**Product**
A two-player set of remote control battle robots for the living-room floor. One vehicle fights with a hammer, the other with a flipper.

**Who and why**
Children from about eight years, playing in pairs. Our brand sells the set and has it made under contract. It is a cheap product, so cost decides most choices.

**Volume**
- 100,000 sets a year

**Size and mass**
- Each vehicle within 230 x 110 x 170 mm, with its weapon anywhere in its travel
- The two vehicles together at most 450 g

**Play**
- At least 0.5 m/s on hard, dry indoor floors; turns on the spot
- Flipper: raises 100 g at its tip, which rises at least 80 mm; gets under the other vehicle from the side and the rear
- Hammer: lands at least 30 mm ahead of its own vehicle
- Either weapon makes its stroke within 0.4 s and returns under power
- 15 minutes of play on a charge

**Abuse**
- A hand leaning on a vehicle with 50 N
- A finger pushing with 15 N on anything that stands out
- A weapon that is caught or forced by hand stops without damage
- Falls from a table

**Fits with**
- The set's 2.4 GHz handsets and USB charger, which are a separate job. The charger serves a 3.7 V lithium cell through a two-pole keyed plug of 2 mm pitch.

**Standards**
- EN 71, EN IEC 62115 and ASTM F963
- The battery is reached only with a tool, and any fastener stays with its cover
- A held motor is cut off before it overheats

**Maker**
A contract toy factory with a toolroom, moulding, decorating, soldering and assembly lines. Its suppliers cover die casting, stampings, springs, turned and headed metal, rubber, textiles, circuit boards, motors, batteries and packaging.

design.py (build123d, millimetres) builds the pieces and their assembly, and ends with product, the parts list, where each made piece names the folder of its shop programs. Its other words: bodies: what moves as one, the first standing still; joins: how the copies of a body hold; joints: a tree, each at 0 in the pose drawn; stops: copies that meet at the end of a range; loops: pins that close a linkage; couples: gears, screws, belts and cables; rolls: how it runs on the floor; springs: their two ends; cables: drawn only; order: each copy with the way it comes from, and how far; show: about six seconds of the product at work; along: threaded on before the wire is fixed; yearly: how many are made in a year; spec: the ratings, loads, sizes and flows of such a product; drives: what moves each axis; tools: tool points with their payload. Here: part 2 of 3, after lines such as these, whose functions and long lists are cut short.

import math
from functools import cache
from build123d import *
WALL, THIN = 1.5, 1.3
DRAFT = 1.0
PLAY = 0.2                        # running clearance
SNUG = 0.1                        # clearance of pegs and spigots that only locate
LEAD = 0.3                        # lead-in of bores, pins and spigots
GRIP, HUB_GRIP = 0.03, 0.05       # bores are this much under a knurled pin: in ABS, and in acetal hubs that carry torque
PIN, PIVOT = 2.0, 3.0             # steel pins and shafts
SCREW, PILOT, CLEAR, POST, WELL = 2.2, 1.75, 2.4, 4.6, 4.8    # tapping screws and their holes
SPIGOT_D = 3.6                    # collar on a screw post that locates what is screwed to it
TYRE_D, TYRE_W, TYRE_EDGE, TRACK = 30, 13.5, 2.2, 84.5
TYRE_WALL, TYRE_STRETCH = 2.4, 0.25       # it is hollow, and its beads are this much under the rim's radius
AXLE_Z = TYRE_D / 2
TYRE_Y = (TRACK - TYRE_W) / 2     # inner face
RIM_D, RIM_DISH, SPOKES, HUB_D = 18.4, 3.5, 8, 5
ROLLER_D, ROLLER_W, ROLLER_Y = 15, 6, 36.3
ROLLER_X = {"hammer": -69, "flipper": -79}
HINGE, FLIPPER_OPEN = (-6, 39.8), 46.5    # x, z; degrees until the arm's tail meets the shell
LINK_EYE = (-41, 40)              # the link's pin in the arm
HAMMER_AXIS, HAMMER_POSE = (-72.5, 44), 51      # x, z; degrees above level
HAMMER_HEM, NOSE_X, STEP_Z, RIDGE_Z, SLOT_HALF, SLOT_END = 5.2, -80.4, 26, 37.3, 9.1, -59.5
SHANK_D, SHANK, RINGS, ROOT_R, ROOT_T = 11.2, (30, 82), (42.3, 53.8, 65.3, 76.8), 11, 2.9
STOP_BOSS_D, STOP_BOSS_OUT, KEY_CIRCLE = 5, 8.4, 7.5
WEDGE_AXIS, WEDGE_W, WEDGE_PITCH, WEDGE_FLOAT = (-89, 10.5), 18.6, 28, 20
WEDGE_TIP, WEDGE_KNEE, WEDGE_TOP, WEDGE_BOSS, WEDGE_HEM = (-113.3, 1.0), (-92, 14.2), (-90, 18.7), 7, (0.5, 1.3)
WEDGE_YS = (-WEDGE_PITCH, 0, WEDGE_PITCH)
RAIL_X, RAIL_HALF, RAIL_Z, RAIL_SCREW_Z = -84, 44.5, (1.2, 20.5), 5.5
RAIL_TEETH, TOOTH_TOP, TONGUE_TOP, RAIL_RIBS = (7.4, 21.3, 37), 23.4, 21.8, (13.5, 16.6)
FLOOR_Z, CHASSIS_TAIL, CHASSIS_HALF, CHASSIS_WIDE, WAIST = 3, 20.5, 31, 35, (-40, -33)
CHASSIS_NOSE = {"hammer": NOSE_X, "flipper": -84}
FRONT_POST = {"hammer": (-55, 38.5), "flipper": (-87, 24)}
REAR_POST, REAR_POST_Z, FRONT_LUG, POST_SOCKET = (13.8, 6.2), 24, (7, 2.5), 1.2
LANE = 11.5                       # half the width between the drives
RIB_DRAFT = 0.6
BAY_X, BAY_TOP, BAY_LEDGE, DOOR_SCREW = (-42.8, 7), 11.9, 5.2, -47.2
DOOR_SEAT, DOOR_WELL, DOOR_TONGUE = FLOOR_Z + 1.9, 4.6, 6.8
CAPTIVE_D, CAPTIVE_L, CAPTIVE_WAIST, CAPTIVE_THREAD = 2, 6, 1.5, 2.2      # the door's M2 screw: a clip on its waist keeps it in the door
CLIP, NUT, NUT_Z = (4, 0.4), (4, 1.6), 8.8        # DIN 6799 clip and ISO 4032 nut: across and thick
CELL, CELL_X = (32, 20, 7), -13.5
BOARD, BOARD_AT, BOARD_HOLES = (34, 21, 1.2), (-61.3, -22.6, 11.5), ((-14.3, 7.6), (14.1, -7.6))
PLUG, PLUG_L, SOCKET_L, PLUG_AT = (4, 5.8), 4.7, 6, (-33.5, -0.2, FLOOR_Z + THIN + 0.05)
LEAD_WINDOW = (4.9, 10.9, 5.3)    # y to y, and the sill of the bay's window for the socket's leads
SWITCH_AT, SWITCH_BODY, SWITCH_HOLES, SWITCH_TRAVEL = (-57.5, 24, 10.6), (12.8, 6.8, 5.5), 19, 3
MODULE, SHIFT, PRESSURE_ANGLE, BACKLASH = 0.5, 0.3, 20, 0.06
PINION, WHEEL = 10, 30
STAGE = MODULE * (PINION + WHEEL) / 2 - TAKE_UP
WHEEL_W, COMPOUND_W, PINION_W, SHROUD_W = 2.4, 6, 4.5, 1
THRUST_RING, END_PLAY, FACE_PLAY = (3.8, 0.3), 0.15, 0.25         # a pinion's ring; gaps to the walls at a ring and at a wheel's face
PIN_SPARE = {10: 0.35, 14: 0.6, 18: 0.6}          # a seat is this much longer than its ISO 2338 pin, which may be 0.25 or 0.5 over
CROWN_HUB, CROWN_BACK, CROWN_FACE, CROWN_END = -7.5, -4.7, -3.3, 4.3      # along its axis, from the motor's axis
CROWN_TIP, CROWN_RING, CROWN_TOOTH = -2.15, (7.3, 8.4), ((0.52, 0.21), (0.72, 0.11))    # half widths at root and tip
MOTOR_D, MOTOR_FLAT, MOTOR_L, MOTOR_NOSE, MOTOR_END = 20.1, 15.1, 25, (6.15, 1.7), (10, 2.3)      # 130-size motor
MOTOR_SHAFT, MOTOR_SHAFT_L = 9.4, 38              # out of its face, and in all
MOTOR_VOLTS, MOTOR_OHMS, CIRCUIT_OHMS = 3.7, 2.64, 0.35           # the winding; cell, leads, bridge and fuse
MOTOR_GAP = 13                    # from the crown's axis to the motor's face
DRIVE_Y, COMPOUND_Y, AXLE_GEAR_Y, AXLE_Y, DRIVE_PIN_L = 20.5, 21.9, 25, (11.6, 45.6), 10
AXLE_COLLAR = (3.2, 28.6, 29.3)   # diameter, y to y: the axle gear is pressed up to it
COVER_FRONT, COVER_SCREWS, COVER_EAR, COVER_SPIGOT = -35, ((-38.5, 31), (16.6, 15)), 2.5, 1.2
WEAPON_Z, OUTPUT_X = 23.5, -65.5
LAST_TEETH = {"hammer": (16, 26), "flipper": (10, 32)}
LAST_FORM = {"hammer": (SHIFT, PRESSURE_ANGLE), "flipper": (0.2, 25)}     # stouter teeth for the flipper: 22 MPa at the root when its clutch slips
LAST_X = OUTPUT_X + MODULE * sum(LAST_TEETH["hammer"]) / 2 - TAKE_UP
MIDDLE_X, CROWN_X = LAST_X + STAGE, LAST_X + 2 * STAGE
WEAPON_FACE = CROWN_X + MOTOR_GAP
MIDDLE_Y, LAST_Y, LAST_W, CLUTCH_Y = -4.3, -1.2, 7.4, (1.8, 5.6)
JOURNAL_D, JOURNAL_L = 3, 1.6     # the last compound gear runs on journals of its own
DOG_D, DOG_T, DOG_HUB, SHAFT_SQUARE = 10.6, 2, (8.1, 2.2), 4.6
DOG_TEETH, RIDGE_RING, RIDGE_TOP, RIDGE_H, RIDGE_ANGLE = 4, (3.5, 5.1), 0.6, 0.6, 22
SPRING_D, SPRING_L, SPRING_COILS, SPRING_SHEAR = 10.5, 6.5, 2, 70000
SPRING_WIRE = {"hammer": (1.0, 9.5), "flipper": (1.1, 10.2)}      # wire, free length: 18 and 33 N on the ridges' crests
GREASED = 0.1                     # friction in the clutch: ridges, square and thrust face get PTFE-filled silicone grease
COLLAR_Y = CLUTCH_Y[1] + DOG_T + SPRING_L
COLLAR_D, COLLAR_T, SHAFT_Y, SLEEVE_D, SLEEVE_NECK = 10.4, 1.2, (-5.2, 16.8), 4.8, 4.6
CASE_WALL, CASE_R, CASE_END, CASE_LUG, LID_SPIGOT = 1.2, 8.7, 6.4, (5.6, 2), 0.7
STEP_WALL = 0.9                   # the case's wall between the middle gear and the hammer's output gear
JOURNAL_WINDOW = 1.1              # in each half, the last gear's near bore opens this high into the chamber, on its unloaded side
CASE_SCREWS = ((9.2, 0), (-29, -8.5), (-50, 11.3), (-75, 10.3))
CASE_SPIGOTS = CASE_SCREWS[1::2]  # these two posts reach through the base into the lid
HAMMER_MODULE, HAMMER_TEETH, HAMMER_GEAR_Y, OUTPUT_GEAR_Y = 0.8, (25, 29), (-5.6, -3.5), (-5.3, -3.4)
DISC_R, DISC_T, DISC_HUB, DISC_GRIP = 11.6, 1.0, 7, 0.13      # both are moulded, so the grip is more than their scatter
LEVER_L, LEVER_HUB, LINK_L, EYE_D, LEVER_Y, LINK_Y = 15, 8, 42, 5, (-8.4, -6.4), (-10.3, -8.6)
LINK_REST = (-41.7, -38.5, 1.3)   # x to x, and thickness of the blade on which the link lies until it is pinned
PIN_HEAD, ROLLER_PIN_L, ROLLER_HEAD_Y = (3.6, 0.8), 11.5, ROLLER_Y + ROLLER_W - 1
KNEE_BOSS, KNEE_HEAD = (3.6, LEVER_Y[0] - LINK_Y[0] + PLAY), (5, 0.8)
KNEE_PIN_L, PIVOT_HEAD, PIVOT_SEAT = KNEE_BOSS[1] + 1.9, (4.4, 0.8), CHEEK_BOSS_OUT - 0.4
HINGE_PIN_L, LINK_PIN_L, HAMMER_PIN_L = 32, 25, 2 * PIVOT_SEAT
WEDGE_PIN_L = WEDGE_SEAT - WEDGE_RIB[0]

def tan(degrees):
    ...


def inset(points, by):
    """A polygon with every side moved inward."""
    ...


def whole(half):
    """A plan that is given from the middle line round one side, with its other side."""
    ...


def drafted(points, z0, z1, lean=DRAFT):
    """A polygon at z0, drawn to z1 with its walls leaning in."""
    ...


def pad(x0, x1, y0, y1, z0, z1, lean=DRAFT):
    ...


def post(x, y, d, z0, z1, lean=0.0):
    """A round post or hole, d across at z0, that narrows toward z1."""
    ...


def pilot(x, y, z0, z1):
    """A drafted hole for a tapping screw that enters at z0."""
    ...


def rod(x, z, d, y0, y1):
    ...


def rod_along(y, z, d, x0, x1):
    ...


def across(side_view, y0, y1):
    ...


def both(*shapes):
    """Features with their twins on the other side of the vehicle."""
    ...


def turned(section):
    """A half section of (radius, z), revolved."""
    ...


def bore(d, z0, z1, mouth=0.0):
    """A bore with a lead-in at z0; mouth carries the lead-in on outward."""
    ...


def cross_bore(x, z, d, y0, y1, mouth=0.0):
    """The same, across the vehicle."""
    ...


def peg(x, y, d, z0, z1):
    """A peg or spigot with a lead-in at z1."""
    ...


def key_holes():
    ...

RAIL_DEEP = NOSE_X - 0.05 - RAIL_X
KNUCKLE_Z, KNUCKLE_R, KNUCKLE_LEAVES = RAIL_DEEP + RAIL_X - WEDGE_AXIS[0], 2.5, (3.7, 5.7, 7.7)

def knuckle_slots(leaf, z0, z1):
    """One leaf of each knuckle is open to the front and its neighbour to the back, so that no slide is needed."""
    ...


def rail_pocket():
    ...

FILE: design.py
def make_wedge_rail():
    low, high = RAIL_Z
    y = WEDGE_AXIS[1]
    with BuildPart() as knuckle:
        with BuildSketch(Plane.YZ):
            with Locations((y, KNUCKLE_Z)):
                Circle(KNUCKLE_R)
            Polygon((y - KNUCKLE_R - 0.15, RAIL_DEEP - 0.5), (y + KNUCKLE_R + 0.15, RAIL_DEEP - 0.5),
                    (y + KNUCKLE_R, KNUCKLE_Z), (y - KNUCKLE_R, KNUCKLE_Z), align=None)
        extrude(amount=10)
        add(pad(KNUCKLE_LEAVES[0], KNUCKLE_LEAVES[2], 0, 20, RAIL_DEEP - 0.5, 15, RIB_DRAFT), mode=Mode.INTERSECT)
    with BuildPart() as rail:
        with BuildSketch():
            with Locations((0, (low + high) / 2)):
                RectangleRounded(2 * RAIL_HALF, high - low, 2)
        extrude(amount=RAIL_DEEP, taper=2)
        add(rail_pocket(), mode=Mode.SUBTRACT)
        teeth = [x * way for x in RAIL_TEETH for way in (1, -1)]
        add([drafted([(x - 3.3, high - 0.6), (x + 3.3, high - 0.6), (x + 2, TOOTH_TOP), (x - 2, TOOTH_TOP)], 0, RAIL_DEEP - 0.4, 3) for x in teeth])
        add([drafted([(x - 3.6, WEDGE_TOP[1] + 0.6), (x + 3.6, WEDGE_TOP[1] + 0.6), (x + 2.6, TONGUE_TOP), (x - 2.6, TONGUE_TOP)],
                     0, KNUCKLE_Z + 0.6, DRAFT) for x in WEDGE_YS])
        add([Pos(x, 0, 0) * leaf for x in WEDGE_YS for leaf in (knuckle.part, knuckle.part.mirror(Plane.YZ))])
        add([post(x, RAIL_SCREW_Z, 6, RAIL_DEEP - 1, -0.2, DRAFT) for x in WEDGE_YS])       # a screw behind each wedge, and ribs
        add([pad(1 - RAIL_HALF, RAIL_HALF - 1, level - 0.7, level + 0.7, RAIL_DEEP - 1, 0) for level in RAIL_RIBS])
        add([post(x, RAIL_SCREW_Z, CLEAR, -1, RAIL_DEEP) for x in WEDGE_YS], mode=Mode.SUBTRACT)
        add(knuckle_slots(0, KNUCKLE_Z, 0), mode=Mode.SUBTRACT)
        add(knuckle_slots(1, KNUCKLE_Z, 15), mode=Mode.SUBTRACT)
    return rail.part


# ---------------------------------------------------------------- wheels; z runs outward from the tyre's inner face
def rim_seat(z):
    return RIM_D / 2 + (TYRE_W - z) * tan(RIB_DRAFT)


def make_tyre():
    with BuildPart() as tyre:
        with BuildSketch(Plane.XZ) as section:
            Polygon((rim_seat(0) - TYRE_STRETCH, 0), (TYRE_D / 2, 0), (TYRE_D / 2, TYRE_W), (rim_seat(TYRE_W) - TYRE_STRETCH, TYRE_W), align=None)
            fillet(section.vertices().sort_by(Axis.X)[-2:], TYRE_EDGE)
            fillet(section.vertices().sort_by(Axis.X)[:2], 0.5)
            with Locations((TYRE_D / 2 - TYRE_WALL, TYRE_W / 2)):
                RectangleRounded(RIM_D / 2, TYRE_W - 2 * TYRE_WALL, 2, align=(Align.MAX, Align.CENTER), mode=Mode.SUBTRACT)
        revolve(axis=Axis.Z)
    return tyre.part


RIM_WEB = TYRE_W - RIM_DISH - 0.5


def rim_windows():
    with BuildPart() as windows:
        with BuildSketch(Plane.XY.offset(RIM_WEB - WALL)):
            with PolarLocations(5.7, SPOKES):
                Trapezoid(3.6, 2.8, 68, rotation=90)
        extrude(amount=WALL)
    return windows.part


def make_rim():
    lip, hub, nose, bore = TYRE_W - 0.5, HUB_D / 2, CHASSIS_HALF + PLAY - TYRE_Y, (PIN - GRIP) / 2
    barrel = RIM_D / 2 - 1.2
    with BuildPart() as rim:
        add(turned([(bore + 0.35, nose), (hub - 0.1, nose), (hub + 0.1, RIM_WEB - WALL), (barrel, RIM_WEB - WALL), (barrel + 0.2, -1),
                    (RIM_D / 2 + 1.2, -1), (RIM_D / 2 + 1.15, 0), (rim_seat(0), 0), (rim_seat(lip), lip), (barrel + 0.4, lip),
                    (barrel + 0.3, lip - 0.9), (barrel, lip - 1), (barrel - 0.1, RIM_WEB), (3.4, RIM_WEB), (3.1, RIM_WEB + 0.8),
                    (1.6, RIM_WEB + 0.8), (1.4, RIM_WEB + 2), (0, RIM_WEB + 2), (0, AXLE_Y[1] - TYRE_Y),
                    (bore, AXLE_Y[1] - TYRE_Y), (bore, 2.6), (bore + 0.2, 2.2)]))
        add(rim_windows(), mode=Mode.SUBTRACT)
        with Locations((0, 0, RIM_WEB + 0.8)):
            with PolarLocations(2.35, 5):
                Cylinder(0.5, 0.9)
    return rim.part


def make_front_roller():
    r, bore, hub = ROLLER_D / 2, (PIN + PLAY) / 2, CHASSIS_WIDE + 0.1 - ROLLER_Y
    mid, head, web = ROLLER_W / 2, ROLLER_W - 1.2, WALL / 2
    return turned([(bore, hub), (3.9, hub), (4, mid - web), (r - 1.5, mid - web), (r - 1.4, 0), (r - 0.4, 0), (r, mid),
                   (r - 0.4, ROLLER_W), (r - 1.4, ROLLER_W), (r - 1.5, mid + web), (2.4, mid + web), (2.35, head), (bore + LEAD, head), (bore, head - LEAD)])


# ---------------------------------------------------------------- chassis and drive cover
def motor_saddle():
    """Room for the can of a drive motor, which stands on edge."""
    x0, x1, wide = 0.5 - MOTOR_GAP - MOTOR_L, -MOTOR_GAP - 0.5, MOTOR_FLAT / 2 + 0.1
    flats = [pad(x0 - 1, x1 + 1, DRIVE_Y - wide, DRIVE_Y + wide, AXLE_Z, AXLE_Z + way * MOTOR_D, RIB_DRAFT) for way in (1, -1)]
    return rod_along(DRIVE_Y, AXLE_Z, MOTOR_D + 0.1, x0, x1) & (flats[0] + flats[1])


def drive_ribs(z):
    """One drive's saddles, from the axle's height to z."""
    inner, outer, face = LANE + 1, CHASSIS_HALF - 1.1, COMPOUND_Y - FACE_PLAY
    return [pad(x0, x1, y0, y1, AXLE_Z, z, -RIB_DRAFT) for x0, x1, y0, y1 in (
        (-MOTOR_GAP + 0.15, -MOTOR_GAP + 1.3, inner, outer), (-22, -21, inner, outer), (COVER_FRONT + 0.3, COVER_FRONT + 1.3, inner, outer),
        (STAGE - 2, STAGE + 2, face - 2.8, face), (STAGE + 1.5, CHASSIS_TAIL - 1, face - 2.3, face - 0.8),
        (STAGE - 2, STAGE + 2, COMPOUND_Y + COMPOUND_W + END_PLAY, outer))]


def pin_seat(x, z, y, length):
    """The split seat of a gear's pin, whose middle lies at y."""
    half = (length + PIN_SPARE[length]) / 2
    return rod(x, z, PIN + 0.05, y - half, y + half)


DRIVE_PIN_Y = COMPOUND_Y + (COMPOUND_W + END_PLAY - FACE_PLAY) / 2
COVER_SPIGOTS = [(x, way * y) for (x, y), way in zip(COVER_SCREWS, (-1, 1))]      # two opposite corners


def drive_bores():
    back = -MOTOR_GAP - MOTOR_L
    return [rod(0, AXLE_Z, PIN + PLAY, LANE - 0.5, CHASSIS_HALF + 1), pin_seat(STAGE, AXLE_Z, DRIVE_PIN_Y, DRIVE_PIN_L),
            motor_saddle(), rod_along(DRIVE_Y, AXLE_Z, MOTOR_NOSE[0] + 0.1, -MOTOR_GAP - 1, -MOTOR_GAP + 3),
            rod_along(DRIVE_Y, AXLE_Z, MOTOR_END[0] + 0.1, back - 3, back + 1)]


def chassis_plan(kind):
    nose = CHASSIS_NOSE[kind]
    return whole([(nose, 0), (nose, CHASSIS_WIDE), (WAIST[0], CHASSIS_WIDE), (WAIST[1], CHASSIS_HALF), (CHASSIS_TAIL, CHASSIS_HALF), (CHASSIS_TAIL, 0)])


def door_tongue(d, z0, z1, lean):
    """The round-ended tongue that carries the door's screw ahead of the bay."""
    return post(DOOR_SCREW, 0, d, z0, z1, lean) + pad(DOOR_SCREW - 0.3, BAY_X[0] + 0.5, 0.1 - d / 2, d / 2 - 0.1, z0, z1, lean)


def bay_room():
    """The battery bay, open below; a ledge at its rear holds the door's tab, and two ribs make a slot for the cell's plug."""
    (x, y, z), (thick, high), seat = PLUG_AT, PLUG, DOOR_SEAT + THIN
    slot, y0, y1 = thick / 2 + 0.3, y - SOCKET_L - 0.3, y + PLUG_L + 0.3
    with BuildPart() as room:
        add([pad(*BAY_X, -LANE + 0.2, LANE - 0.2, FLOOR_Z - 1, BAY_TOP), door_tongue(DOOR_TONGUE + 0.6, FLOOR_Z - 1, seat, DRAFT)])
        add([post(DOOR_SCREW, 0, CLIP[0] + 0.8, seat, seat + CLIP[1] + 0.4, DRAFT), post(DOOR_SCREW, 0, CAPTIVE_D + 0.7, seat, NUT_Z)])
        add(pad(BAY_LEDGE, BAY_X[1] + 1, -4, 4, FLOOR_Z - 2, BAY_TOP, 0), mode=Mode.SUBTRACT)
        add(both(pad(1.5, BAY_LEDGE - 0.6, LANE - 1.1, LANE + 1, FLOOR_Z + THIN + 0.05, BAY_TOP, -DRAFT)), mode=Mode.SUBTRACT)
        for way in (1, -1):               # each rib hooks round both ends, and leaves the leads free
            hook, face, back = (x + way * out for out in (slot - 1.1, slot, slot + 1.2))
            rib = [(hook, y0 - 1.1), (back, y0 - 1.1), (back, y1 + 1.1), (hook, y1 + 1.1), (hook, y1), (face, y1), (face, y0), (hook, y0)]
            add(drafted(rib, z + high / 2, BAY_TOP, -DRAFT), mode=Mode.SUBTRACT)
        add([pad(x - slot - 0.5, x + slot + 0.5, at - 0.5, at + 0.5, z + high + PLAY, BAY_TOP, -DRAFT) for at in (y0 + 1.5, y1 - 1.5)], mode=Mode.SUBTRACT)
    return room.part


def nut_pocket():
    """The door's nut is pressed down into it; the gearbox's base keeps it there."""
    grip, top = NUT_Z + NUT[1], BAY_TOP + THIN
    with BuildPart() as pocket:
        with BuildSketch(Plane((DOOR_SCREW, 0, NUT_Z))):
            RegularPolygon((NUT[0] - HUB_GRIP) / 2, 6, major_radius=False)
        extrude(amount=NUT[1])
        with BuildSketch(Plane((DOOR_SCREW, 0, grip))):
            RegularPolygon((NUT[0] - HUB_GRIP) / 2, 6, major_radius=False)
        extrude(amount=top - grip, taper=-5)
    return pocket.part


def link_rest():
    """A blade just under the shut flipper's link: it holds the link's eye in line while shell and arm are put on."""
    x0, x1, thick = LINK_REST
    along = (Vector(*LINK_EYE) - Vector(*knee())).normalized()
    under = Vector(along.Y, 0, -along.X)
    with BuildPart() as blade:
        add(pad(x0, x1, (sum(LINK_Y) - thick) / 2, (sum(LINK_Y) + thick) / 2, LINK_EYE[1] - 2.7, BAY_TOP + 0.5, -RIB_DRAFT))
        split(bisect_by=Plane(Vector(LINK_EYE[0], 0, LINK_EYE[1]) + under * (EYE_D / 2 + PLAY), z_dir=under), keep=Keep.TOP)
    return blade.part


def chassis_wells():
    """Wells for the shell's rear screws, and the holes that core out the tall posts from below."""
    cored = [post(x, y, 2.6, FLOOR_Z, WEAPON_Z - 10.7, DRAFT) for x, y in CASE_SCREWS if x < BAY_X[0]]
    return cored + both(post(*REAR_POST, WELL + 0.4, FLOOR_Z, REAR_POST_Z - WALL, RIB_DRAFT), post(*REAR_POST, CLEAR, FLOOR_Z, REAR_POST_Z))


def chassis_side_holes(kind):
    wall = CHASSIS_WIDE - (AXLE_Z - ROLLER_D / 2) * tan(DRAFT)        # a roller's pin is pressed to the floor of its hole
    holes = both(cross_bore(ROLLER_X[kind], ROLLER_D / 2, PIN - GRIP, wall, ROLLER_HEAD_Y - ROLLER_PIN_L, 1))
    return holes + [rod_along(y, RAIL_SCREW_Z, PILOT, NOSE_X - 1, NOSE_X + 6.7) for y in WEDGE_YS if kind == "hammer"]


def board_holes():
    return [(BOARD_AT[0] + x, BOARD_AT[1] + y) for x, y in BOARD_HOLES]


def switch_holes():
    return [(SWITCH_AT[0] + way * SWITCH_HOLES / 2, SWITCH_AT[1]) for way in (-1, 1)]


def make_chassis(kind):
    floor, roof, nose = FLOOR_Z + WALL, BAY_TOP + THIN, CHASSIS_NOSE[kind]
    sunk, back, roller = floor - 0.5, -MOTOR_GAP - MOTOR_L, ROLLER_X[kind]
    (x, y), (lug_d, lug_t), case = FRONT_POST[kind], FRONT_LUG, WEAPON_Z - CASE_LUG[1]
    stands = [(p, case) for p in CASE_SCREWS] + [(p, BOARD_AT[2]) for p in board_holes()] + [(p, SWITCH_AT[2]) for p in switch_holes()]
    with BuildPart() as lug:              # for the shell's front screws, with a socket that locates its post
        with BuildSketch(Plane.XY.offset(AXLE_Z)):
            with Locations((x, y)):
                Circle(lug_d / 2)
            with Locations((x, y - 2) if kind == "hammer" else (x + 1.9, y)):
                Rectangle(*((lug_d, 4) if kind == "hammer" else (3.8, lug_d)))
        extrude(amount=-lug_t, taper=DRAFT)
        add(post(x, y, lug_d - 0.2, AXLE_Z, AXLE_Z + POST_SOCKET, DRAFT))
        add(Pos(x, y) * bore(POST + SNUG, AXLE_Z + POST_SOCKET, AXLE_Z), mode=Mode.SUBTRACT)
    with BuildPart() as chassis:
        add(drafted(chassis_plan(kind), AXLE_Z, FLOOR_Z))
        add(drafted(inset(chassis_plan(kind), WALL), AXLE_Z, floor), mode=Mode.SUBTRACT)
        add([pad(BAY_X[0] - 1.1, BAY_X[1] + 1.1, -LANE - 0.9, LANE + 0.9, roof, sunk, -DRAFT),
             door_tongue(DOOR_TONGUE + 2.8, NUT_Z - THIN, sunk, -DRAFT), door_tongue(NUT[0] + 3.2, roof, sunk, -DRAFT)])
        add(both(pad(COVER_FRONT - 2, CHASSIS_TAIL - 1, LANE, LANE + 1.3, AXLE_Z, sunk, -RIB_DRAFT), *drive_ribs(sunk), lug.part,
                 pad(back - 1.4, back - 0.15, DRIVE_Y - 6.3, DRIVE_Y + 6.3, AXLE_Z, sunk, -RIB_DRAFT)))
        (x0, y0), (x1, y1) = COVER_SCREWS
        add(both(post(x0, y0, POST, AXLE_Z, sunk, -RIB_DRAFT), pad(x1 - 2.2, CHASSIS_TAIL - 1, LANE + 1, y1 + 2.2, AXLE_Z, sunk, -RIB_DRAFT),
                 post(*REAR_POST, WELL + 2.4, REAR_POST_Z, sunk, -RIB_DRAFT),
                 pad(roller - 2.2, roller + 2.2, CHASSIS_WIDE - 6.5, CHASSIS_WIDE - 1, ROLLER_D / 2 + 2.2, sunk, -DRAFT)))
        if kind == "hammer":
            add([pad(nose + 1, nose + 7.7, at - 2.2, at + 2.2, RAIL_SCREW_Z + 2.2, sunk, -DRAFT) for at in WEDGE_YS])
        else:
            add(link_rest())
        add([post(*p, POST, top, roof - 0.5 if BAY_X[0] < p[0] < BAY_X[1] else sunk, -RIB_DRAFT) for p, top in stands])
        spigots = {**dict.fromkeys(CASE_SPIGOTS, (case, WEAPON_Z + LID_SPIGOT)), **dict.fromkeys(COVER_SPIGOTS, (AXLE_Z, AXLE_Z + COVER_SPIGOT))}
        add([peg(*p, SPIGOT_D, *span) for p, span in spigots.items()])
        add([bay_room(), nut_pocket(), *chassis_wells()], mode=Mode.SUBTRACT)
        add(pad(BAY_LEDGE - 0.1, BAY_X[1] - 0.2, -4, 4, floor, roof + 1, -RIB_DRAFT), mode=Mode.SUBTRACT)       # window over the ledge
        add(pad(BAY_X[0] - 1.4, BAY_X[0] + PLUG[0] + 0.5, *LEAD_WINDOW, roof + 1, -RIB_DRAFT), mode=Mode.SUBTRACT)
        add(both(*drive_bores()), mode=Mode.SUBTRACT)
        pilots = [(p, top, max(top - 7.5, floor - 0.4)) for p, top in stands]
        pilots += [((x, way * y), AXLE_Z, floor + 4) for x, y in COVER_SCREWS for way in (1, -1)]
        add([pilot(*p, spigots[p][1] if p in spigots else top, end) for p, top, end in pilots], mode=Mode.SUBTRACT)
        add(both(post(x, y, CLEAR, AXLE_Z, AXLE_Z - lug_t, RIB_DRAFT)), mode=Mode.SUBTRACT)
        slot = SWITCH_TRAVEL / 2 + 2.2
        add([pad(SWITCH_AT[0] - slot, SWITCH_AT[0] + slot, SWITCH_AT[1] - 2, SWITCH_AT[1] + 2, FLOOR_Z, floor, 0),
             *chassis_side_holes(kind)], mode=Mode.SUBTRACT)
    return chassis.part


def make_hammer_chassis():
    return make_chassis("hammer")


def make_flipper_chassis():
    return make_chassis("flipper")


def cover_hump(wall=0.0):
    """One side of the drive cover: high over the motor, lower over the gears."""
    motor, gears = AXLE_Z + MOTOR_D / 2 + 1.4, AXLE_Z + CASE_R + CASE_WALL
    side = [(COVER_FRONT - 1, 0), (COVER_FRONT - 1, motor), (-MOTOR_GAP + 1.5, motor), (-MOTOR_GAP + 3.5, gears), (25, gears), (25, 0)]
    plan = pad(COVER_FRONT + wall, CHASSIS_TAIL - wall, LANE + wall, CHASSIS_HALF - wall * 1.15, AXLE_Z, 30, RIB_DRAFT)
    return across(inset(side, min(wall, CASE_WALL)), 0, 40) & plan


def cover_pocket():
    """Room for the head of the rear screw."""
    x, y = COVER_SCREWS[1]
    return pad(x - 2.4, x + 2.4, LANE - 1, y + 2.4, AXLE_Z + COVER_EAR, 30, -RIB_DRAFT)


def cover_sockets():
    return [post(*p, SPIGOT_D + SNUG, AXLE_Z, AXLE_Z + COVER_SPIGOT + SNUG) for p in COVER_SPIGOTS]


def make_drive_cover():
    (x0, y0), (x1, _) = COVER_SCREWS
    top = AXLE_Z + CASE_R + CASE_WALL
    with BuildPart() as side:
        add(cover_hump())
        ribs = drive_ribs(30) + [pad(x1 - 3.8, CHASSIS_TAIL, LANE, COMPOUND_Y - 1, AXLE_Z, 30, -RIB_DRAFT)]
        add(cover_hump(THIN) - ribs, mode=Mode.SUBTRACT)
        add(drafted([(x0 - 3, y0 - 3), (COVER_FRONT + 0.5, y0 - 3), (COVER_FRONT + 0.5, y0), (x0 + 1.8, y0 + 3), (x0 - 3, y0 + 3)], AXLE_Z, AXLE_Z + COVER_EAR))
        add(cover_pocket(), mode=Mode.SUBTRACT)
        add([*drive_bores(), *(post(*p, CLEAR, AXLE_Z, AXLE_Z + COVER_EAR) for p in COVER_SCREWS)], mode=Mode.SUBTRACT)
    with BuildPart() as cover:
        add(both(side.part))
        add(pad(x1 + 2.4, CHASSIS_TAIL, -LANE - 1, LANE + 1, AXLE_Z, top, RIB_DRAFT))
        add(cover_sockets(), mode=Mode.SUBTRACT)
    return cover.part


def door_well():
    return post(DOOR_SCREW, 0, DOOR_WELL, FLOOR_Z, DOOR_SEAT, DRAFT)


def make_battery_door():
    top, pad_top = FLOOR_Z + THIN, DOOR_SEAT + THIN
    with BuildPart() as door:
        add(pad(BAY_X[0] + 0.35, BAY_X[1] - 0.35, -LANE + 0.5, LANE - 0.5, FLOOR_Z, top, 0))
        add(pad(BAY_LEDGE - 0.3, BAY_X[1], -4.3, 4.3, FLOOR_Z, top, 0), mode=Mode.SUBTRACT)
        tab = FLOOR_Z + WALL + 0.05
        add(across([(BAY_LEDGE - 1.5, top), (BAY_LEDGE - 0.3, top), (BAY_LEDGE - 0.3, tab), (BAY_LEDGE + 0.9, tab),
                    (BAY_LEDGE + 0.9, tab + 1), (BAY_LEDGE - 1.3, tab + 1.1)], -3.6, 3.6))
        add([door_tongue(DOOR_TONGUE, FLOOR_Z, top, 0), post(DOOR_SCREW, 0, DOOR_TONGUE, top, pad_top, DRAFT)])
        add([door_well(), post(DOOR_SCREW, 0, CAPTIVE_D + PLAY, FLOOR_Z, pad_top)], mode=Mode.SUBTRACT)
    return door.part


# ---------------------------------------------------------------- weapon gearbox
WEAPON_PINS = {"crown": (CROWN_X, 1.1, 18), "middle": (MIDDLE_X, 0.2, 14)}       # x, y of its middle, length
MOTOR_BAY = MOTOR_D / 2 + 0.2, WEAPON_FACE - 0.1      # half width, x of its front


def gear_chamber(wall=0.0, cheek=0.0):
    """The room of the gears; with a wall, its outside. cheek is the thickness of the walls that carry the shafts."""
    z, nose, step, end = WEAPON_Z, OUTPUT_X - CASE_R, MIDDLE_X - 8.2, MOTOR_BAY[1] - 1.2
    near, wide, far = LAST_Y - FACE_PLAY, MIDDLE_Y - FACE_PLAY, LAST_Y + LAST_W + END_PLAY
    hub, collar = END_PLAY - CROWN_HUB, COLLAR_Y + COLLAR_T + END_PLAY
    riser = step - min(wall, STEP_WALL)
    plan = [(nose - wall - 1, near - cheek), (riser, near - cheek), (riser, wide - cheek), (end + wall, wide - cheek), (end + wall, hub + cheek)]
    if wall:
        plan += [(MIDDLE_X - 3, hub + cheek), (MIDDLE_X - 3, far + cheek), (nose - wall - 1, far + cheek)]
    else:
        # One rib takes the thrust of the middle gear, clear of the crown; another that of the clutch gear and its shaft
        back, thrust, rib = 0.5 - CROWN_BACK, MIDDLE_Y + COMPOUND_W + END_PLAY, OUTPUT_X - SLEEVE_D / 2 - 0.4
        plan += [(MIDDLE_X + 2, hub), (MIDDLE_X + 2, back), (MIDDLE_X, back), (MIDDLE_X, thrust), (MIDDLE_X - 2, thrust), (MIDDLE_X - 2, far), (nose - 1, far)]
        plan[1:1] = [(rib - CASE_WALL, near), (rib - CASE_WALL, CLUTCH_Y[0] - FACE_PLAY), (rib, CLUTCH_Y[0] - FACE_PLAY), (rib, near)]
    round_nose = rod(OUTPUT_X, z, 2 * (CASE_R + wall), -20, 20) + pad(OUTPUT_X, 0, -20, 20, z, z + CASE_R + wall, 0)
    clutch = rod(OUTPUT_X, z, DOG_D + 0.6 + 2 * wall, 0, 20) & pad(-80, -50, 3, collar + min(cheek, THIN), z, z + 10, RIB_DRAFT)
    return (drafted(plan, z, z + 12, RIB_DRAFT) & round_nose) + clutch


def case_hollows():
    """Gear chamber, motor bay, and the half bores of shafts, pins and motor, whose shaft stands out at the rear."""
    z, (half, face), back, top = WEAPON_Z, MOTOR_BAY, WEAPON_FACE + MOTOR_L, WEAPON_Z + MOTOR_FLAT / 2 + 0.05
    return [gear_chamber(), pad(face + 0.05, back + 0.1, -half, half, z, top, RIB_DRAFT),
            rod(OUTPUT_X, z, SLEEVE_D + PLAY + 0.1, -5, 0), rod(OUTPUT_X, z, PIVOT + PLAY, 10, 20),
            rod(LAST_X, z, JOURNAL_D + PLAY, LAST_Y - FACE_PLAY - WALL, LAST_Y + LAST_W + END_PLAY + WALL),
            pad(LAST_X, LAST_X + JOURNAL_D, LAST_Y - FACE_PLAY - WALL, LAST_Y, z, z + JOURNAL_WINDOW, 0),
            *(pin_seat(x, z, y, length) for x, y, length in WEAPON_PINS.values()),
            rod_along(0, z, MOTOR_NOSE[0] + 0.1, face - 2, face + 1), rod_along(0, z, MOTOR_END[0] + 0.1, back - 1, CASE_END - 1.1),
            rod_along(0, z, PIN + 0.6, back, WEAPON_FACE - MOTOR_SHAFT + MOTOR_SHAFT_L + 0.7)]


def case_sockets(deep):
    return [post(*p, SPIGOT_D + SNUG, WEAPON_Z, WEAPON_Z + deep) for p in CASE_SPIGOTS]


def weapon_case(socket):
    """The upper half of the case; the chassis' spigots enter it this deep."""
    z, (half, face), (lug_d, lug_t) = WEAPON_Z, MOTOR_BAY, CASE_LUG
    with BuildPart() as case:
        add([gear_chamber(CASE_WALL, WALL), pad(face - 1.2, CASE_END, -half - 1.1, half + 1.1, z, z + MOTOR_FLAT / 2 + 1.25, RIB_DRAFT)])
        for x, y, length in WEAPON_PINS.values():         # bosses round the pins' seats
            reach = (length + PIN_SPARE[length]) / 2 + 0.8
            add(rod(x, z, PIN + 2.2, y - reach, y + reach) & pad(x - 3, x + 3, -15, 15, z, z + 3, 0))
        for x, y in CASE_SCREWS:
            reach = (CASE_END - 0.5, y) if not y else (x, math.copysign(5.3, y)) if x > OUTPUT_X else (x + 2.5, 5.3)
            with BuildSketch(Plane.XY.offset(z)):
                with Locations((x, y)):
                    Circle(lug_d / 2)
                with Locations(((x + reach[0]) / 2, (y + reach[1]) / 2)):
                    Rectangle(abs(x - reach[0]) + 5 * bool(y), abs(y - reach[1]) + 5 * (not y))
            extrude(amount=lug_t)
        add([*case_hollows(), *(post(x, y, CLEAR, z, z + lug_t) for x, y in CASE_SCREWS)], mode=Mode.SUBTRACT)
        add(case_sockets(socket), mode=Mode.SUBTRACT)
    return case.part


NUT_KEEPER = (3, DOOR_SEAT + CAPTIVE_L + 0.6)     # diameter and lower end of the peg over the door's nut


def make_weapon_base():
    with BuildPart() as base:
        add(weapon_case(CASE_LUG[1]).mirror(Plane.XY.offset(WEAPON_Z)))
        add(post(DOOR_SCREW, 0, *NUT_KEEPER, WEAPON_Z - CASE_R - 0.5, -DRAFT))
    return base.part


def make_weapon_lid():
    with BuildPart() as lid:
        add(weapon_case(LID_SPIGOT + SNUG))
        add(pad(-4, CASE_END + 1, -15, 15, WEAPON_Z + 2.6, 40, -DRAFT), mode=Mode.SUBTRACT)       # open over the motor's tags
    return lid.part


# ---------------------------------------------------------------- gears, about z
def gear_outline(teeth, module=MODULE, shift=0.0, phase=0.0, pressure_angle=PRESSURE_ANGLE):
    """Involute teeth with fully rounded roots; the first stands at the phase angle. A shifted pinion is topped."""
    pitch, angle = module * teeth / 2, math.radians(pressure_angle)
    base, tip = pitch * math.cos(angle), pitch + module * (shift + (0.8 if shift > 0 else 1))
    root, heel = pitch + module * (shift - 1.4), pitch + module * (shift - 1.1)
    thick = module * (math.pi / 2 + 2 * shift * math.tan(angle)) - BACKLASH * module / MODULE
    foot = max(base, heel)

    def flank(r, tooth, side):
        roll = math.acos(min(base / r, 1))
        half = thick / (2 * pitch) + math.tan(angle) - angle - math.tan(roll) + roll
        turn = math.radians(phase + 360 * tooth / teeth) + side * half
        return r * math.cos(turn), r * math.sin(turn)

    edges, radii = [], (foot, (foot + tip) / 2, tip)
    for k in range(teeth):
        edges += [Edge.make_three_point_arc(*(flank(r, k, side) for r in radii)) for side in (-1, 1)]
        edges += [Edge.make_line(flank(tip, k, -1), flank(tip, k, 1)),
                  Edge.make_three_point_arc(flank(heel, k, 1), flank(root, k + 0.5, 0), flank(heel, k + 1, -1))]
        if foot > heel:
            edges += [Edge.make_line(flank(heel, k, side), flank(foot, k, side)) for side in (-1, 1)]
    face = Face(Wire(edges))
    return face if face.normal_at().Z > 0 else -face


def pinion_outline(teeth=PINION, shift=SHIFT, pressure_angle=PRESSURE_ANGLE):
    return gear_outline(teeth, shift=shift, pressure_angle=pressure_angle)


def wheel_outline(teeth=WHEEL, shift=SHIFT, pressure_angle=PRESSURE_ANGLE):
    return gear_outline(teeth, shift=-shift, phase=180 / teeth, pressure_angle=pressure_angle)


SHROUD_D = MODULE * (PINION + 2 * SHIFT + 2)


def make_motor_pinion():
    """A shroud at the motor's end takes the gate, and braces the teeth."""
    with BuildPart() as pinion:
        extrude(pinion_outline(), amount=PINION_W)
        add(post(0, 0, SHROUD_D, 0, SHROUD_W))
        add(bore(PIN - HUB_GRIP, 0, PINION_W), mode=Mode.SUBTRACT)
    return pinion.part


def make_crown_gear():
    with BuildPart() as tooth:
        for r, (root, tip) in zip((CROWN_RING[0], CROWN_RING[1] - 0.05), CROWN_TOOTH):
            with BuildSketch(Plane.YZ.offset(r)):
                Polygon((-root, CROWN_FACE), (root, CROWN_FACE), (tip, CROWN_TIP), (-tip, CROWN_TIP), align=None)
        loft(ruled=True)
    with BuildPart() as crown:
        add([post(0, 0, 2 * CROWN_RING[1], CROWN_BACK, CROWN_FACE), post(0, 0, 4.6, CROWN_BACK, CROWN_HUB, DRAFT)])
        extrude(Pos(0, 0, CROWN_FACE) * pinion_outline(), amount=CROWN_END - CROWN_FACE)
        with PolarLocations(0, WHEEL, start_angle=180 / WHEEL):
            add(tooth.part)
        add(bore(PIN + PLAY, CROWN_HUB, CROWN_END), mode=Mode.SUBTRACT)
    return crown.part


def compound_blank(pinion, width):
    """A wheel and a pinion, which ends in a thrust ring."""
    ring_d, ring_t = THRUST_RING
    with BuildPart() as gear:
        extrude(wheel_outline(), amount=WHEEL_W)
        extrude(Pos(0, 0, WHEEL_W) * pinion, amount=width - ring_t - WHEEL_W)
        add(post(0, 0, ring_d - 0.05, width - ring_t, width))
    return gear.part


def make_compound_gear():
    with BuildPart() as gear:
        add(compound_blank(pinion_outline(), COMPOUND_W))
        add(bore(PIN + PLAY, 0, COMPOUND_W), mode=Mode.SUBTRACT)
    return gear.part

def make_last_gear(kind):
    end = LAST_W + JOURNAL_L
    with BuildPart() as gear:
        add(compound_blank(pinion_outline(LAST_TEETH[kind][0], *LAST_FORM[kind]), LAST_W))
        add([post(0, 0, JOURNAL_D, 0, -JOURNAL_L), post(0, 0, JOURNAL_D, LAST_W, end)])
        add(post(0, 0, 1.4, end, 1, RIB_DRAFT), mode=Mode.SUBTRACT)       # cored out
    return gear.part


def make_fast_compound_gear():
    return make_last_gear("hammer")


def make_slow_compound_gear():
    return make_last_gear("flipper")


def make_axle_gear():
    end = AXLE_COLLAR[1] - AXLE_GEAR_Y
    with BuildPart() as gear:
        extrude(wheel_outline(), amount=WHEEL_W + 0.2)
        add(post(0, 0, HUB_D, WHEEL_W, end, DRAFT))
        add(bore(PIN - HUB_GRIP, end, 0), mode=Mode.SUBTRACT)
    return gear.part


def clutch_teeth(z):
    """Radial ridges whose flanks lift the dog under overload, against its spring and its friction on the square."""
    top, foot = RIDGE_TOP / 2, RIDGE_TOP / 2 + RIDGE_H / tan(RIDGE_ANGLE)
    with BuildPart() as ridge:
        with BuildSketch(Plane.YZ.offset(RIDGE_RING[0])):
            Polygon((-foot, z), (foot, z), (top, z + RIDGE_H), (-top, z + RIDGE_H), align=None)
        extrude(amount=RIDGE_RING[1] - RIDGE_RING[0])
    return [Rot(0, 0, 360 * k / DOG_TEETH) * ridge.part for k in range(DOG_TEETH)]


def clutch_slip(kind, friction=GREASED):
    """N m at which the dog rides over the crests, with the friction of ridges, square and thrust face.

    Flipper: 0.073 at a friction of 0.05, 0.090 greased, 0.138 dry (0.2). Its payload asks 0.057, and its motor stalls at 0.16.
    Hammer: 0.040, 0.050 and 0.076. Even while it ratchets, its clutch passes enough to raise the hammer.
    """
    wire, free = SPRING_WIRE[kind]
    force = SPRING_SHEAR * wire ** 4 / (8 * (SPRING_D - wire) ** 3 * SPRING_COILS) * (free - SPRING_L + RIDGE_H)
    arm = sum(RIDGE_RING) / 2 * tan(RIDGE_ANGLE + math.degrees(math.atan(friction)))
    return force * (arm / (1 - friction * arm / (SHAFT_SQUARE / 2)) + friction * (SLEEVE_NECK + PIVOT + 2 * LEAD) / 4) / 1000


def make_clutch_gear(kind):
    width = CLUTCH_Y[1] - CLUTCH_Y[0]
    with BuildPart() as gear:
        extrude(wheel_outline(LAST_TEETH[kind][1], *LAST_FORM[kind]), amount=width)
        add(clutch_teeth(width))
        add(bore(PIVOT + PLAY, width, 0), mode=Mode.SUBTRACT)
    return gear.part


def make_hammer_clutch_gear():
    return make_clutch_gear("hammer")


def make_flipper_clutch_gear():
    return make_clutch_gear("flipper")


def make_clutch_dog():
    with BuildPart() as dog:
        add([post(0, 0, DOG_D, 0, DOG_T), post(0, 0, DOG_HUB[0], DOG_T, DOG_T + DOG_HUB[1], DRAFT)])
        for ridge in clutch_teeth(0):
            add([Pos(ridge.center().normalized().X * out, ridge.center().normalized().Y * out) * ridge for out in (-0.2, 0.5)], mode=Mode.SUBTRACT)
        with BuildSketch():
            Rectangle(SHAFT_SQUARE + PLAY, SHAFT_SQUARE + PLAY)
        extrude(amount=DOG_T + DOG_HUB[1], mode=Mode.SUBTRACT)
    return dog.part


def make_clutch_spring(kind):
    with BuildPart() as spring:
        with BuildSketch():
            Circle(SPRING_D / 2)
            Circle(SPRING_D / 2 - SPRING_WIRE[kind][0], mode=Mode.SUBTRACT)
        extrude(amount=SPRING_L)
    return spring.part


def make_hammer_spring():
    return make_clutch_spring("hammer")


def make_flipper_spring():
    return make_clutch_spring("flipper")


def output_sleeve(start):
    """The hub of output gear or lever: pressed on the shaft's knurl, it is also the journal, and backs the clutch gear.

    Inside the case it steps down, clear of the last compound gear's teeth.
    """
    inside = LAST_Y - FACE_PLAY
    return [post(0, 0, SLEEVE_D, start, inside), post(0, 0, SLEEVE_NECK, inside, CLUTCH_Y[0])], bore(PIVOT - HUB_GRIP, CLUTCH_Y[0], start - 3)


def make_output_gear():
    sleeve, hole = output_sleeve(OUTPUT_GEAR_Y[1])
    with BuildPart() as gear:
        extrude(Pos(0, 0, OUTPUT_GEAR_Y[0]) * gear_outline(HAMMER_TEETH[0], HAMMER_MODULE), amount=OUTPUT_GEAR_Y[1] - OUTPUT_GEAR_Y[0])
        add(sleeve)
        add(hole, mode=Mode.SUBTRACT)
    return gear.part


def bearing(a, b):
    """The direction from a to b in the side view, as a turn about +y from +x."""
    return math.degrees(math.atan2(a[1] - b[1], b[0] - a[0]))


OUTPUT = (OUTPUT_X, WEAPON_Z)


def make_hammer_gear():
    teeth = HAMMER_TEETH[1]
    phase = bearing(HAMMER_AXIS, OUTPUT) + 180 - HAMMER_POSE + 180 / teeth
    with BuildPart() as gear:
        extrude(Pos(0, 0, HAMMER_GEAR_Y[0]) * gear_outline(teeth, HAMMER_MODULE, phase=phase), amount=HAMMER_GEAR_Y[1] - HAMMER_GEAR_Y[0])
        add(post(0, 0, 2 * KEY_CIRCLE + 4, HAMMER_GEAR_Y[1], -ROOT_T))
        add([peg(x, y, PIN, -ROOT_T, ROOT_T - 0.5) for x, y in key_holes()])
        add(bore(DISC_HUB - DISC_GRIP, HAMMER_GEAR_Y[0], 0), mode=Mode.SUBTRACT)
    return gear.part


def make_flipper_lever():
    """The link turns on the greased boss at its end."""
    sleeve, hole = output_sleeve(LEVER_Y[1])
    boss_end = LEVER_Y[0] - KNEE_BOSS[1]
    with BuildPart() as lever:
        with BuildSketch(Plane.XY.offset(LEVER_Y[0])):
            Circle(LEVER_HUB / 2)
            with Locations((LEVER_L, 0)):
                Circle(EYE_D / 2)
            Polygon((0.2, -3.95), (LEVER_L, -EYE_D / 2), (LEVER_L, EYE_D / 2), (0.2, 3.95), align=None)
        extrude(amount=LEVER_Y[1] - LEVER_Y[0])
        add([*sleeve, post(LEVER_L, 0, KNEE_BOSS[0], LEVER_Y[0], boss_end)])
        add([hole, Pos(LEVER_L, 0) * bore(PIN - HUB_GRIP, boss_end, LEVER_Y[1])], mode=Mode.SUBTRACT)
    return lever.part


def make_flipper_link():
    with BuildPart() as link:
        with BuildSketch(Plane.XY.offset(LINK_Y[0])):
            SlotCenterPoint((LINK_L / 2, 0), (LINK_L, 0), EYE_D)
            Circle(KNEE_BOSS[0] / 2 + WALL)
            Circle((KNEE_BOSS[0] + PLAY) / 2, mode=Mode.SUBTRACT)
            with Locations((LINK_L, 0)):
                Circle((PIN + PLAY) / 2, mode=Mode.SUBTRACT)
        extrude(amount=LINK_Y[1] - LINK_Y[0])
        chamfer([edge for face in link.faces().filter_by(Plane.XY) for edge in face.edges()], LEAD)
    return link.part


# ---------------------------------------------------------------- cold-headed steel
def pin_section(d, length, lead=LEAD):
    r = d / 2
    return [(0, 0), (r - lead, 0), (r, lead), (r, length - lead), (r - lead, length), (0, length)]


def plain_pin(d, length, lead=LEAD):
    return turned(pin_section(d, length, lead))


def half_axle_section():
    (d, *span), r = AXLE_COLLAR, PIN / 2
    z0, z1 = (y - AXLE_Y[0] for y in span)
    section = pin_section(PIN, AXLE_Y[1] - AXLE_Y[0])
    return [*section[:3], (r, z0), (d / 2, z0), (d / 2, z1), (r, z1), *section[3:]]


def make_half_axle():
    return turned(half_axle_section())


def make_hinge_pin():
    return plain_pin(PIVOT, HINGE_PIN_L)


def make_link_pin():
    return plain_pin(PIN, LINK_PIN_L)


def make_wedge_pin():
    return turned(headed_pin_section(PIN, WEDGE_PIN_L, PIN_HEAD))


def headed_pin_section(d, length, head):
    """head: diameter and length."""
    r, rim, high = d / 2, head[0] / 2, head[1]
    return [(0, -length), (r - LEAD, -length), (r, LEAD - length), (r, 0), (rim, 0), (rim, high - 0.25), (rim - 0.25, high), (0, high)]


def make_hammer_pin():
    return turned(headed_pin_section(PIVOT, HAMMER_PIN_L, PIVOT_HEAD))


def make_roller_pin():
    return turned(headed_pin_section(PIN, ROLLER_PIN_L, PIN_HEAD))


def make_knee_pin():
    """Pressed through the lever's boss until its head meets it, so that the link is kept on and stays free."""
    return turned(headed_pin_section(PIN, KNEE_PIN_L, KNEE_HEAD))


def output_shaft_section(waist=0.0):
    r, (y0, y1), top = PIVOT / 2, SHAFT_Y, COLLAR_Y + COLLAR_T
    flats = [(r, CLUTCH_Y[1] + 0.2), (waist, CLUTCH_Y[1] + 0.2), (waist, COLLAR_Y)] if waist else [(r, COLLAR_Y)]
    return [(0, y0), (r - 0.3, y0), (r, y0 + 0.3), *flats, (COLLAR_D / 2, COLLAR_Y), (COLLAR_D / 2, top), (r, top), (r, y1 - 0.3), (r - 0.3, y1), (0, y1)]


def make_output_shaft():
    with BuildPart() as shaft:
        add(turned(output_shaft_section()))
        with BuildSketch(Plane.XY.offset(COLLAR_Y)):
            Rectangle(SHAFT_SQUARE, SHAFT_SQUARE)
        extrude(amount=CLUTCH_Y[1] + 0.2 - COLLAR_Y)
    return shaft.part


# ---------------------------------------------------------------- board and bought parts
def make_receiver_board():
    with BuildPart() as board:
        with BuildSketch():
            Rectangle(*BOARD[:2])
            with Locations(*BOARD_HOLES):
                Circle(CLEAR / 2, mode=Mode.SUBTRACT)
        extrude(amount=BOARD[2])
    return board.part


def make_motor_can():
    with BuildPart() as can:
        with BuildSketch():
            Circle(MOTOR_D / 2)
            Rectangle(MOTOR_D + 1, MOTOR_FLAT, mode=Mode.INTERSECT)
        extrude(amount=-MOTOR_L)
        add([post(0, 0, MOTOR_NOSE[0], 0, MOTOR_NOSE[1]), post(0, 0, MOTOR_END[0], -MOTOR_L, -MOTOR_L - MOTOR_END[1])])
        add(post(0, 0, PIN + 0.06, MOTOR_NOSE[1], -MOTOR_L - MOTOR_END[1]), mode=Mode.SUBTRACT)
        add(post(0, 0, 12.6, -2.9, -19.1), mode=Mode.SUBTRACT)
    return can.part


def make_motor_rotor():
    r, tail = PIN / 2, MOTOR_SHAFT - MOTOR_SHAFT_L
    return turned([(0, tail), (r, tail), (r, -19), (6, -19), (6, -3), (r, -3), (r, MOTOR_SHAFT), (0, MOTOR_SHAFT)])


def make_cell():
    with BuildPart() as cell:
        Box(*CELL, align=(Align.CENTER, Align.CENTER, Align.MIN))
        fillet(cell.edges().filter_by(Axis.X), 1.5)
    return cell.part


def plug_nose(play=0.0):
    """What enters the socket; two bevels key it."""
    with BuildPart() as nose:
        add(pad(-1.3 - play, 1.3 + play, -4 - play, 0, 0.7 - play, PLUG[1] - 0.7 + play, 0))
        chamfer(nose.edges().filter_by(Axis.Y).group_by(Axis.X)[0], 0.6)
    return nose.part


def make_cell_socket():
    with BuildPart() as socket:
        Box(PLUG[0], SOCKET_L, PLUG[1], align=(Align.CENTER, Align.MAX, Align.MIN))
        add(plug_nose(0.03), mode=Mode.SUBTRACT)
    return socket.part


def make_cell_plug():
    with BuildPart() as plug:
        Box(PLUG[0], PLUG_L, PLUG[1], align=(Align.CENTER, Align.MIN, Align.MIN))
        add(plug_nose())
    return plug.part


TAG = (2.5, 4.7)                  # length and pitch of the switch's tags


def make_switch_body():
    (long, wide, high), ear = SWITCH_BODY, SWITCH_HOLES / 2 + 2.2
    with BuildPart() as body:
        add([pad(-ear, ear, -wide / 2, wide / 2, 0, 0.5, 0), pad(-long / 2, long / 2, -wide / 2, wide / 2, 0, high, 0)])
        add([pad(x - 0.6, x + 0.6, -0.3, 0.3, high, high + TAG[0], 0) for x in (-TAG[1], 0, TAG[1])])
        add([pad(-1.5 - SWITCH_TRAVEL / 2, 1.5 + SWITCH_TRAVEL / 2, -1.55, 1.55, 0, 1, 0), pad(-4.3, 4.3, -2.1, 2.1, 1, 2.6, 0),
             *(post(way * SWITCH_HOLES / 2, 0, CLEAR, 0, 0.5) for way in (1, -1))], mode=Mode.SUBTRACT)
    return body.part


def make_switch_slider():
    with BuildPart() as slider:
        add([pad(-1.5, 1.5, -1.5, 1.5, -8, 1.05, 0), pad(-2.5, 2.5, -2.05, 2.05, 1.05, 2.55, 0)])
    return slider.part


def make_screw(length):
    r = SCREW / 2
    with BuildPart() as screw:
        add(turned([(0, -length), (0.2, -length), (r, 1.76 - length), (r, 0), (2.1, 0), (2.1, 1.06), (1.4, 1.83), (0, 1.83)]))
        with BuildSketch(Plane.XY.offset(1.83)):
            Rectangle(2, 0.5)
            Rectangle(0.5, 2)
        extrude(amount=-1, mode=Mode.SUBTRACT)
    return screw.part


def make_door_screw():
    r, waist, start = CAPTIVE_D / 2, CAPTIVE_WAIST / 2, CAPTIVE_THREAD - CAPTIVE_L
    with BuildPart() as screw:
        add(turned([(0, -CAPTIVE_L), (r - 0.24, -CAPTIVE_L), (r, 0.24 - CAPTIVE_L), (r, start), (waist, start), (waist, 0),
                    (2, 0), (2, 0.72), (1.2, 1.6), (0, 1.6)]))
        with BuildSketch(Plane.XY.offset(1.6)):
            Rectangle(2, 0.5)
            Rectangle(0.5, 2)
        extrude(amount=-1, mode=Mode.SUBTRACT)
    return screw.part


def make_door_clip():
    with BuildPart() as clip:
        with BuildSketch():
            Circle(CLIP[0] / 2)
            Circle(CAPTIVE_WAIST / 2, mode=Mode.SUBTRACT)
            Rectangle(CLIP[0], 0.85 * CAPTIVE_WAIST, align=(Align.MIN, Align.CENTER), mode=Mode.SUBTRACT)
        extrude(amount=CLIP[1])
    return clip.part


def make_door_nut():
    with BuildPart() as nut:
        with BuildSketch():
            RegularPolygon(NUT[0] / 2, 6, major_radius=False)
            Circle(CAPTIVE_D / 2, mode=Mode.SUBTRACT)
        extrude(amount=NUT[1])
    return nut.part


# ---------------------------------------------------------------- where every copy lies, and how the vehicles work
PLACES, BODIES = {}, {}
JOINS, JOINTS, COUPLES, LOOPS, STOPS, SPRINGS, DRIVES, WHEELS, CABLES, ORDER, TOOLS, LOADS = ([] for _ in range(12))
UP, DOWN, AFT, FAR = (0, 0, 1), (0, 0, -1), (1, 0, 0), (0, 1, 0)
SIDES = {"near": -1, "far": 1}
MOTOR_RPM, MOTOR_RATED, MESH_YIELD = 12000, 0.0008, 0.88                  # N m at 3.7 V
MOTOR_STALL = 0.0035 * MOTOR_OHMS / (MOTOR_OHMS + CIRCUIT_OHMS)           # behind its bridge and fuse
MOTOR_WIRE, SUPPLY_WIRE = 1.0, 1.3        # 26 and 22 AWG
PALM, FINGER = 50, 15             # N: a hand that leans on a vehicle, and a finger or a ram on what stands out


def athwart(x, y, z, way=1, turn=0.0):
    """A place whose z lies across the vehicle."""
    return Plane((x, y, z), x_dir=(1, 0, 0), z_dir=(0, way, 0)).location * Rot(0, 0, turn)


def upturned(x, y, z):
    return Location((x, y, z), (180, 0, 0))


def knee(eye=LINK_EYE):
    """Where lever and link meet; the flipper is shut unless another place of the link's pin is given."""
    span = math.dist(OUTPUT, eye)
    turn = math.radians(bearing(OUTPUT, eye)) + math.acos((LEVER_L ** 2 + span ** 2 - LINK_L ** 2) / (2 * LEVER_L * span))
    return OUTPUT_X + LEVER_L * math.cos(turn), WEAPON_Z - LEVER_L * math.sin(turn)


def leverage(lift):
    """The flipper's torque over the lever's, at this many degrees of lift."""
    reach = (Vector(*LINK_EYE) - Vector(*HINGE)).rotate(Axis.Z, -lift)
    eye = Vector(*HINGE) + reach
    link = eye - Vector(*knee((eye.X, eye.Y)))
    return abs(reach.cross(link).Z / (eye - Vector(*OUTPUT)).cross(link).Z)
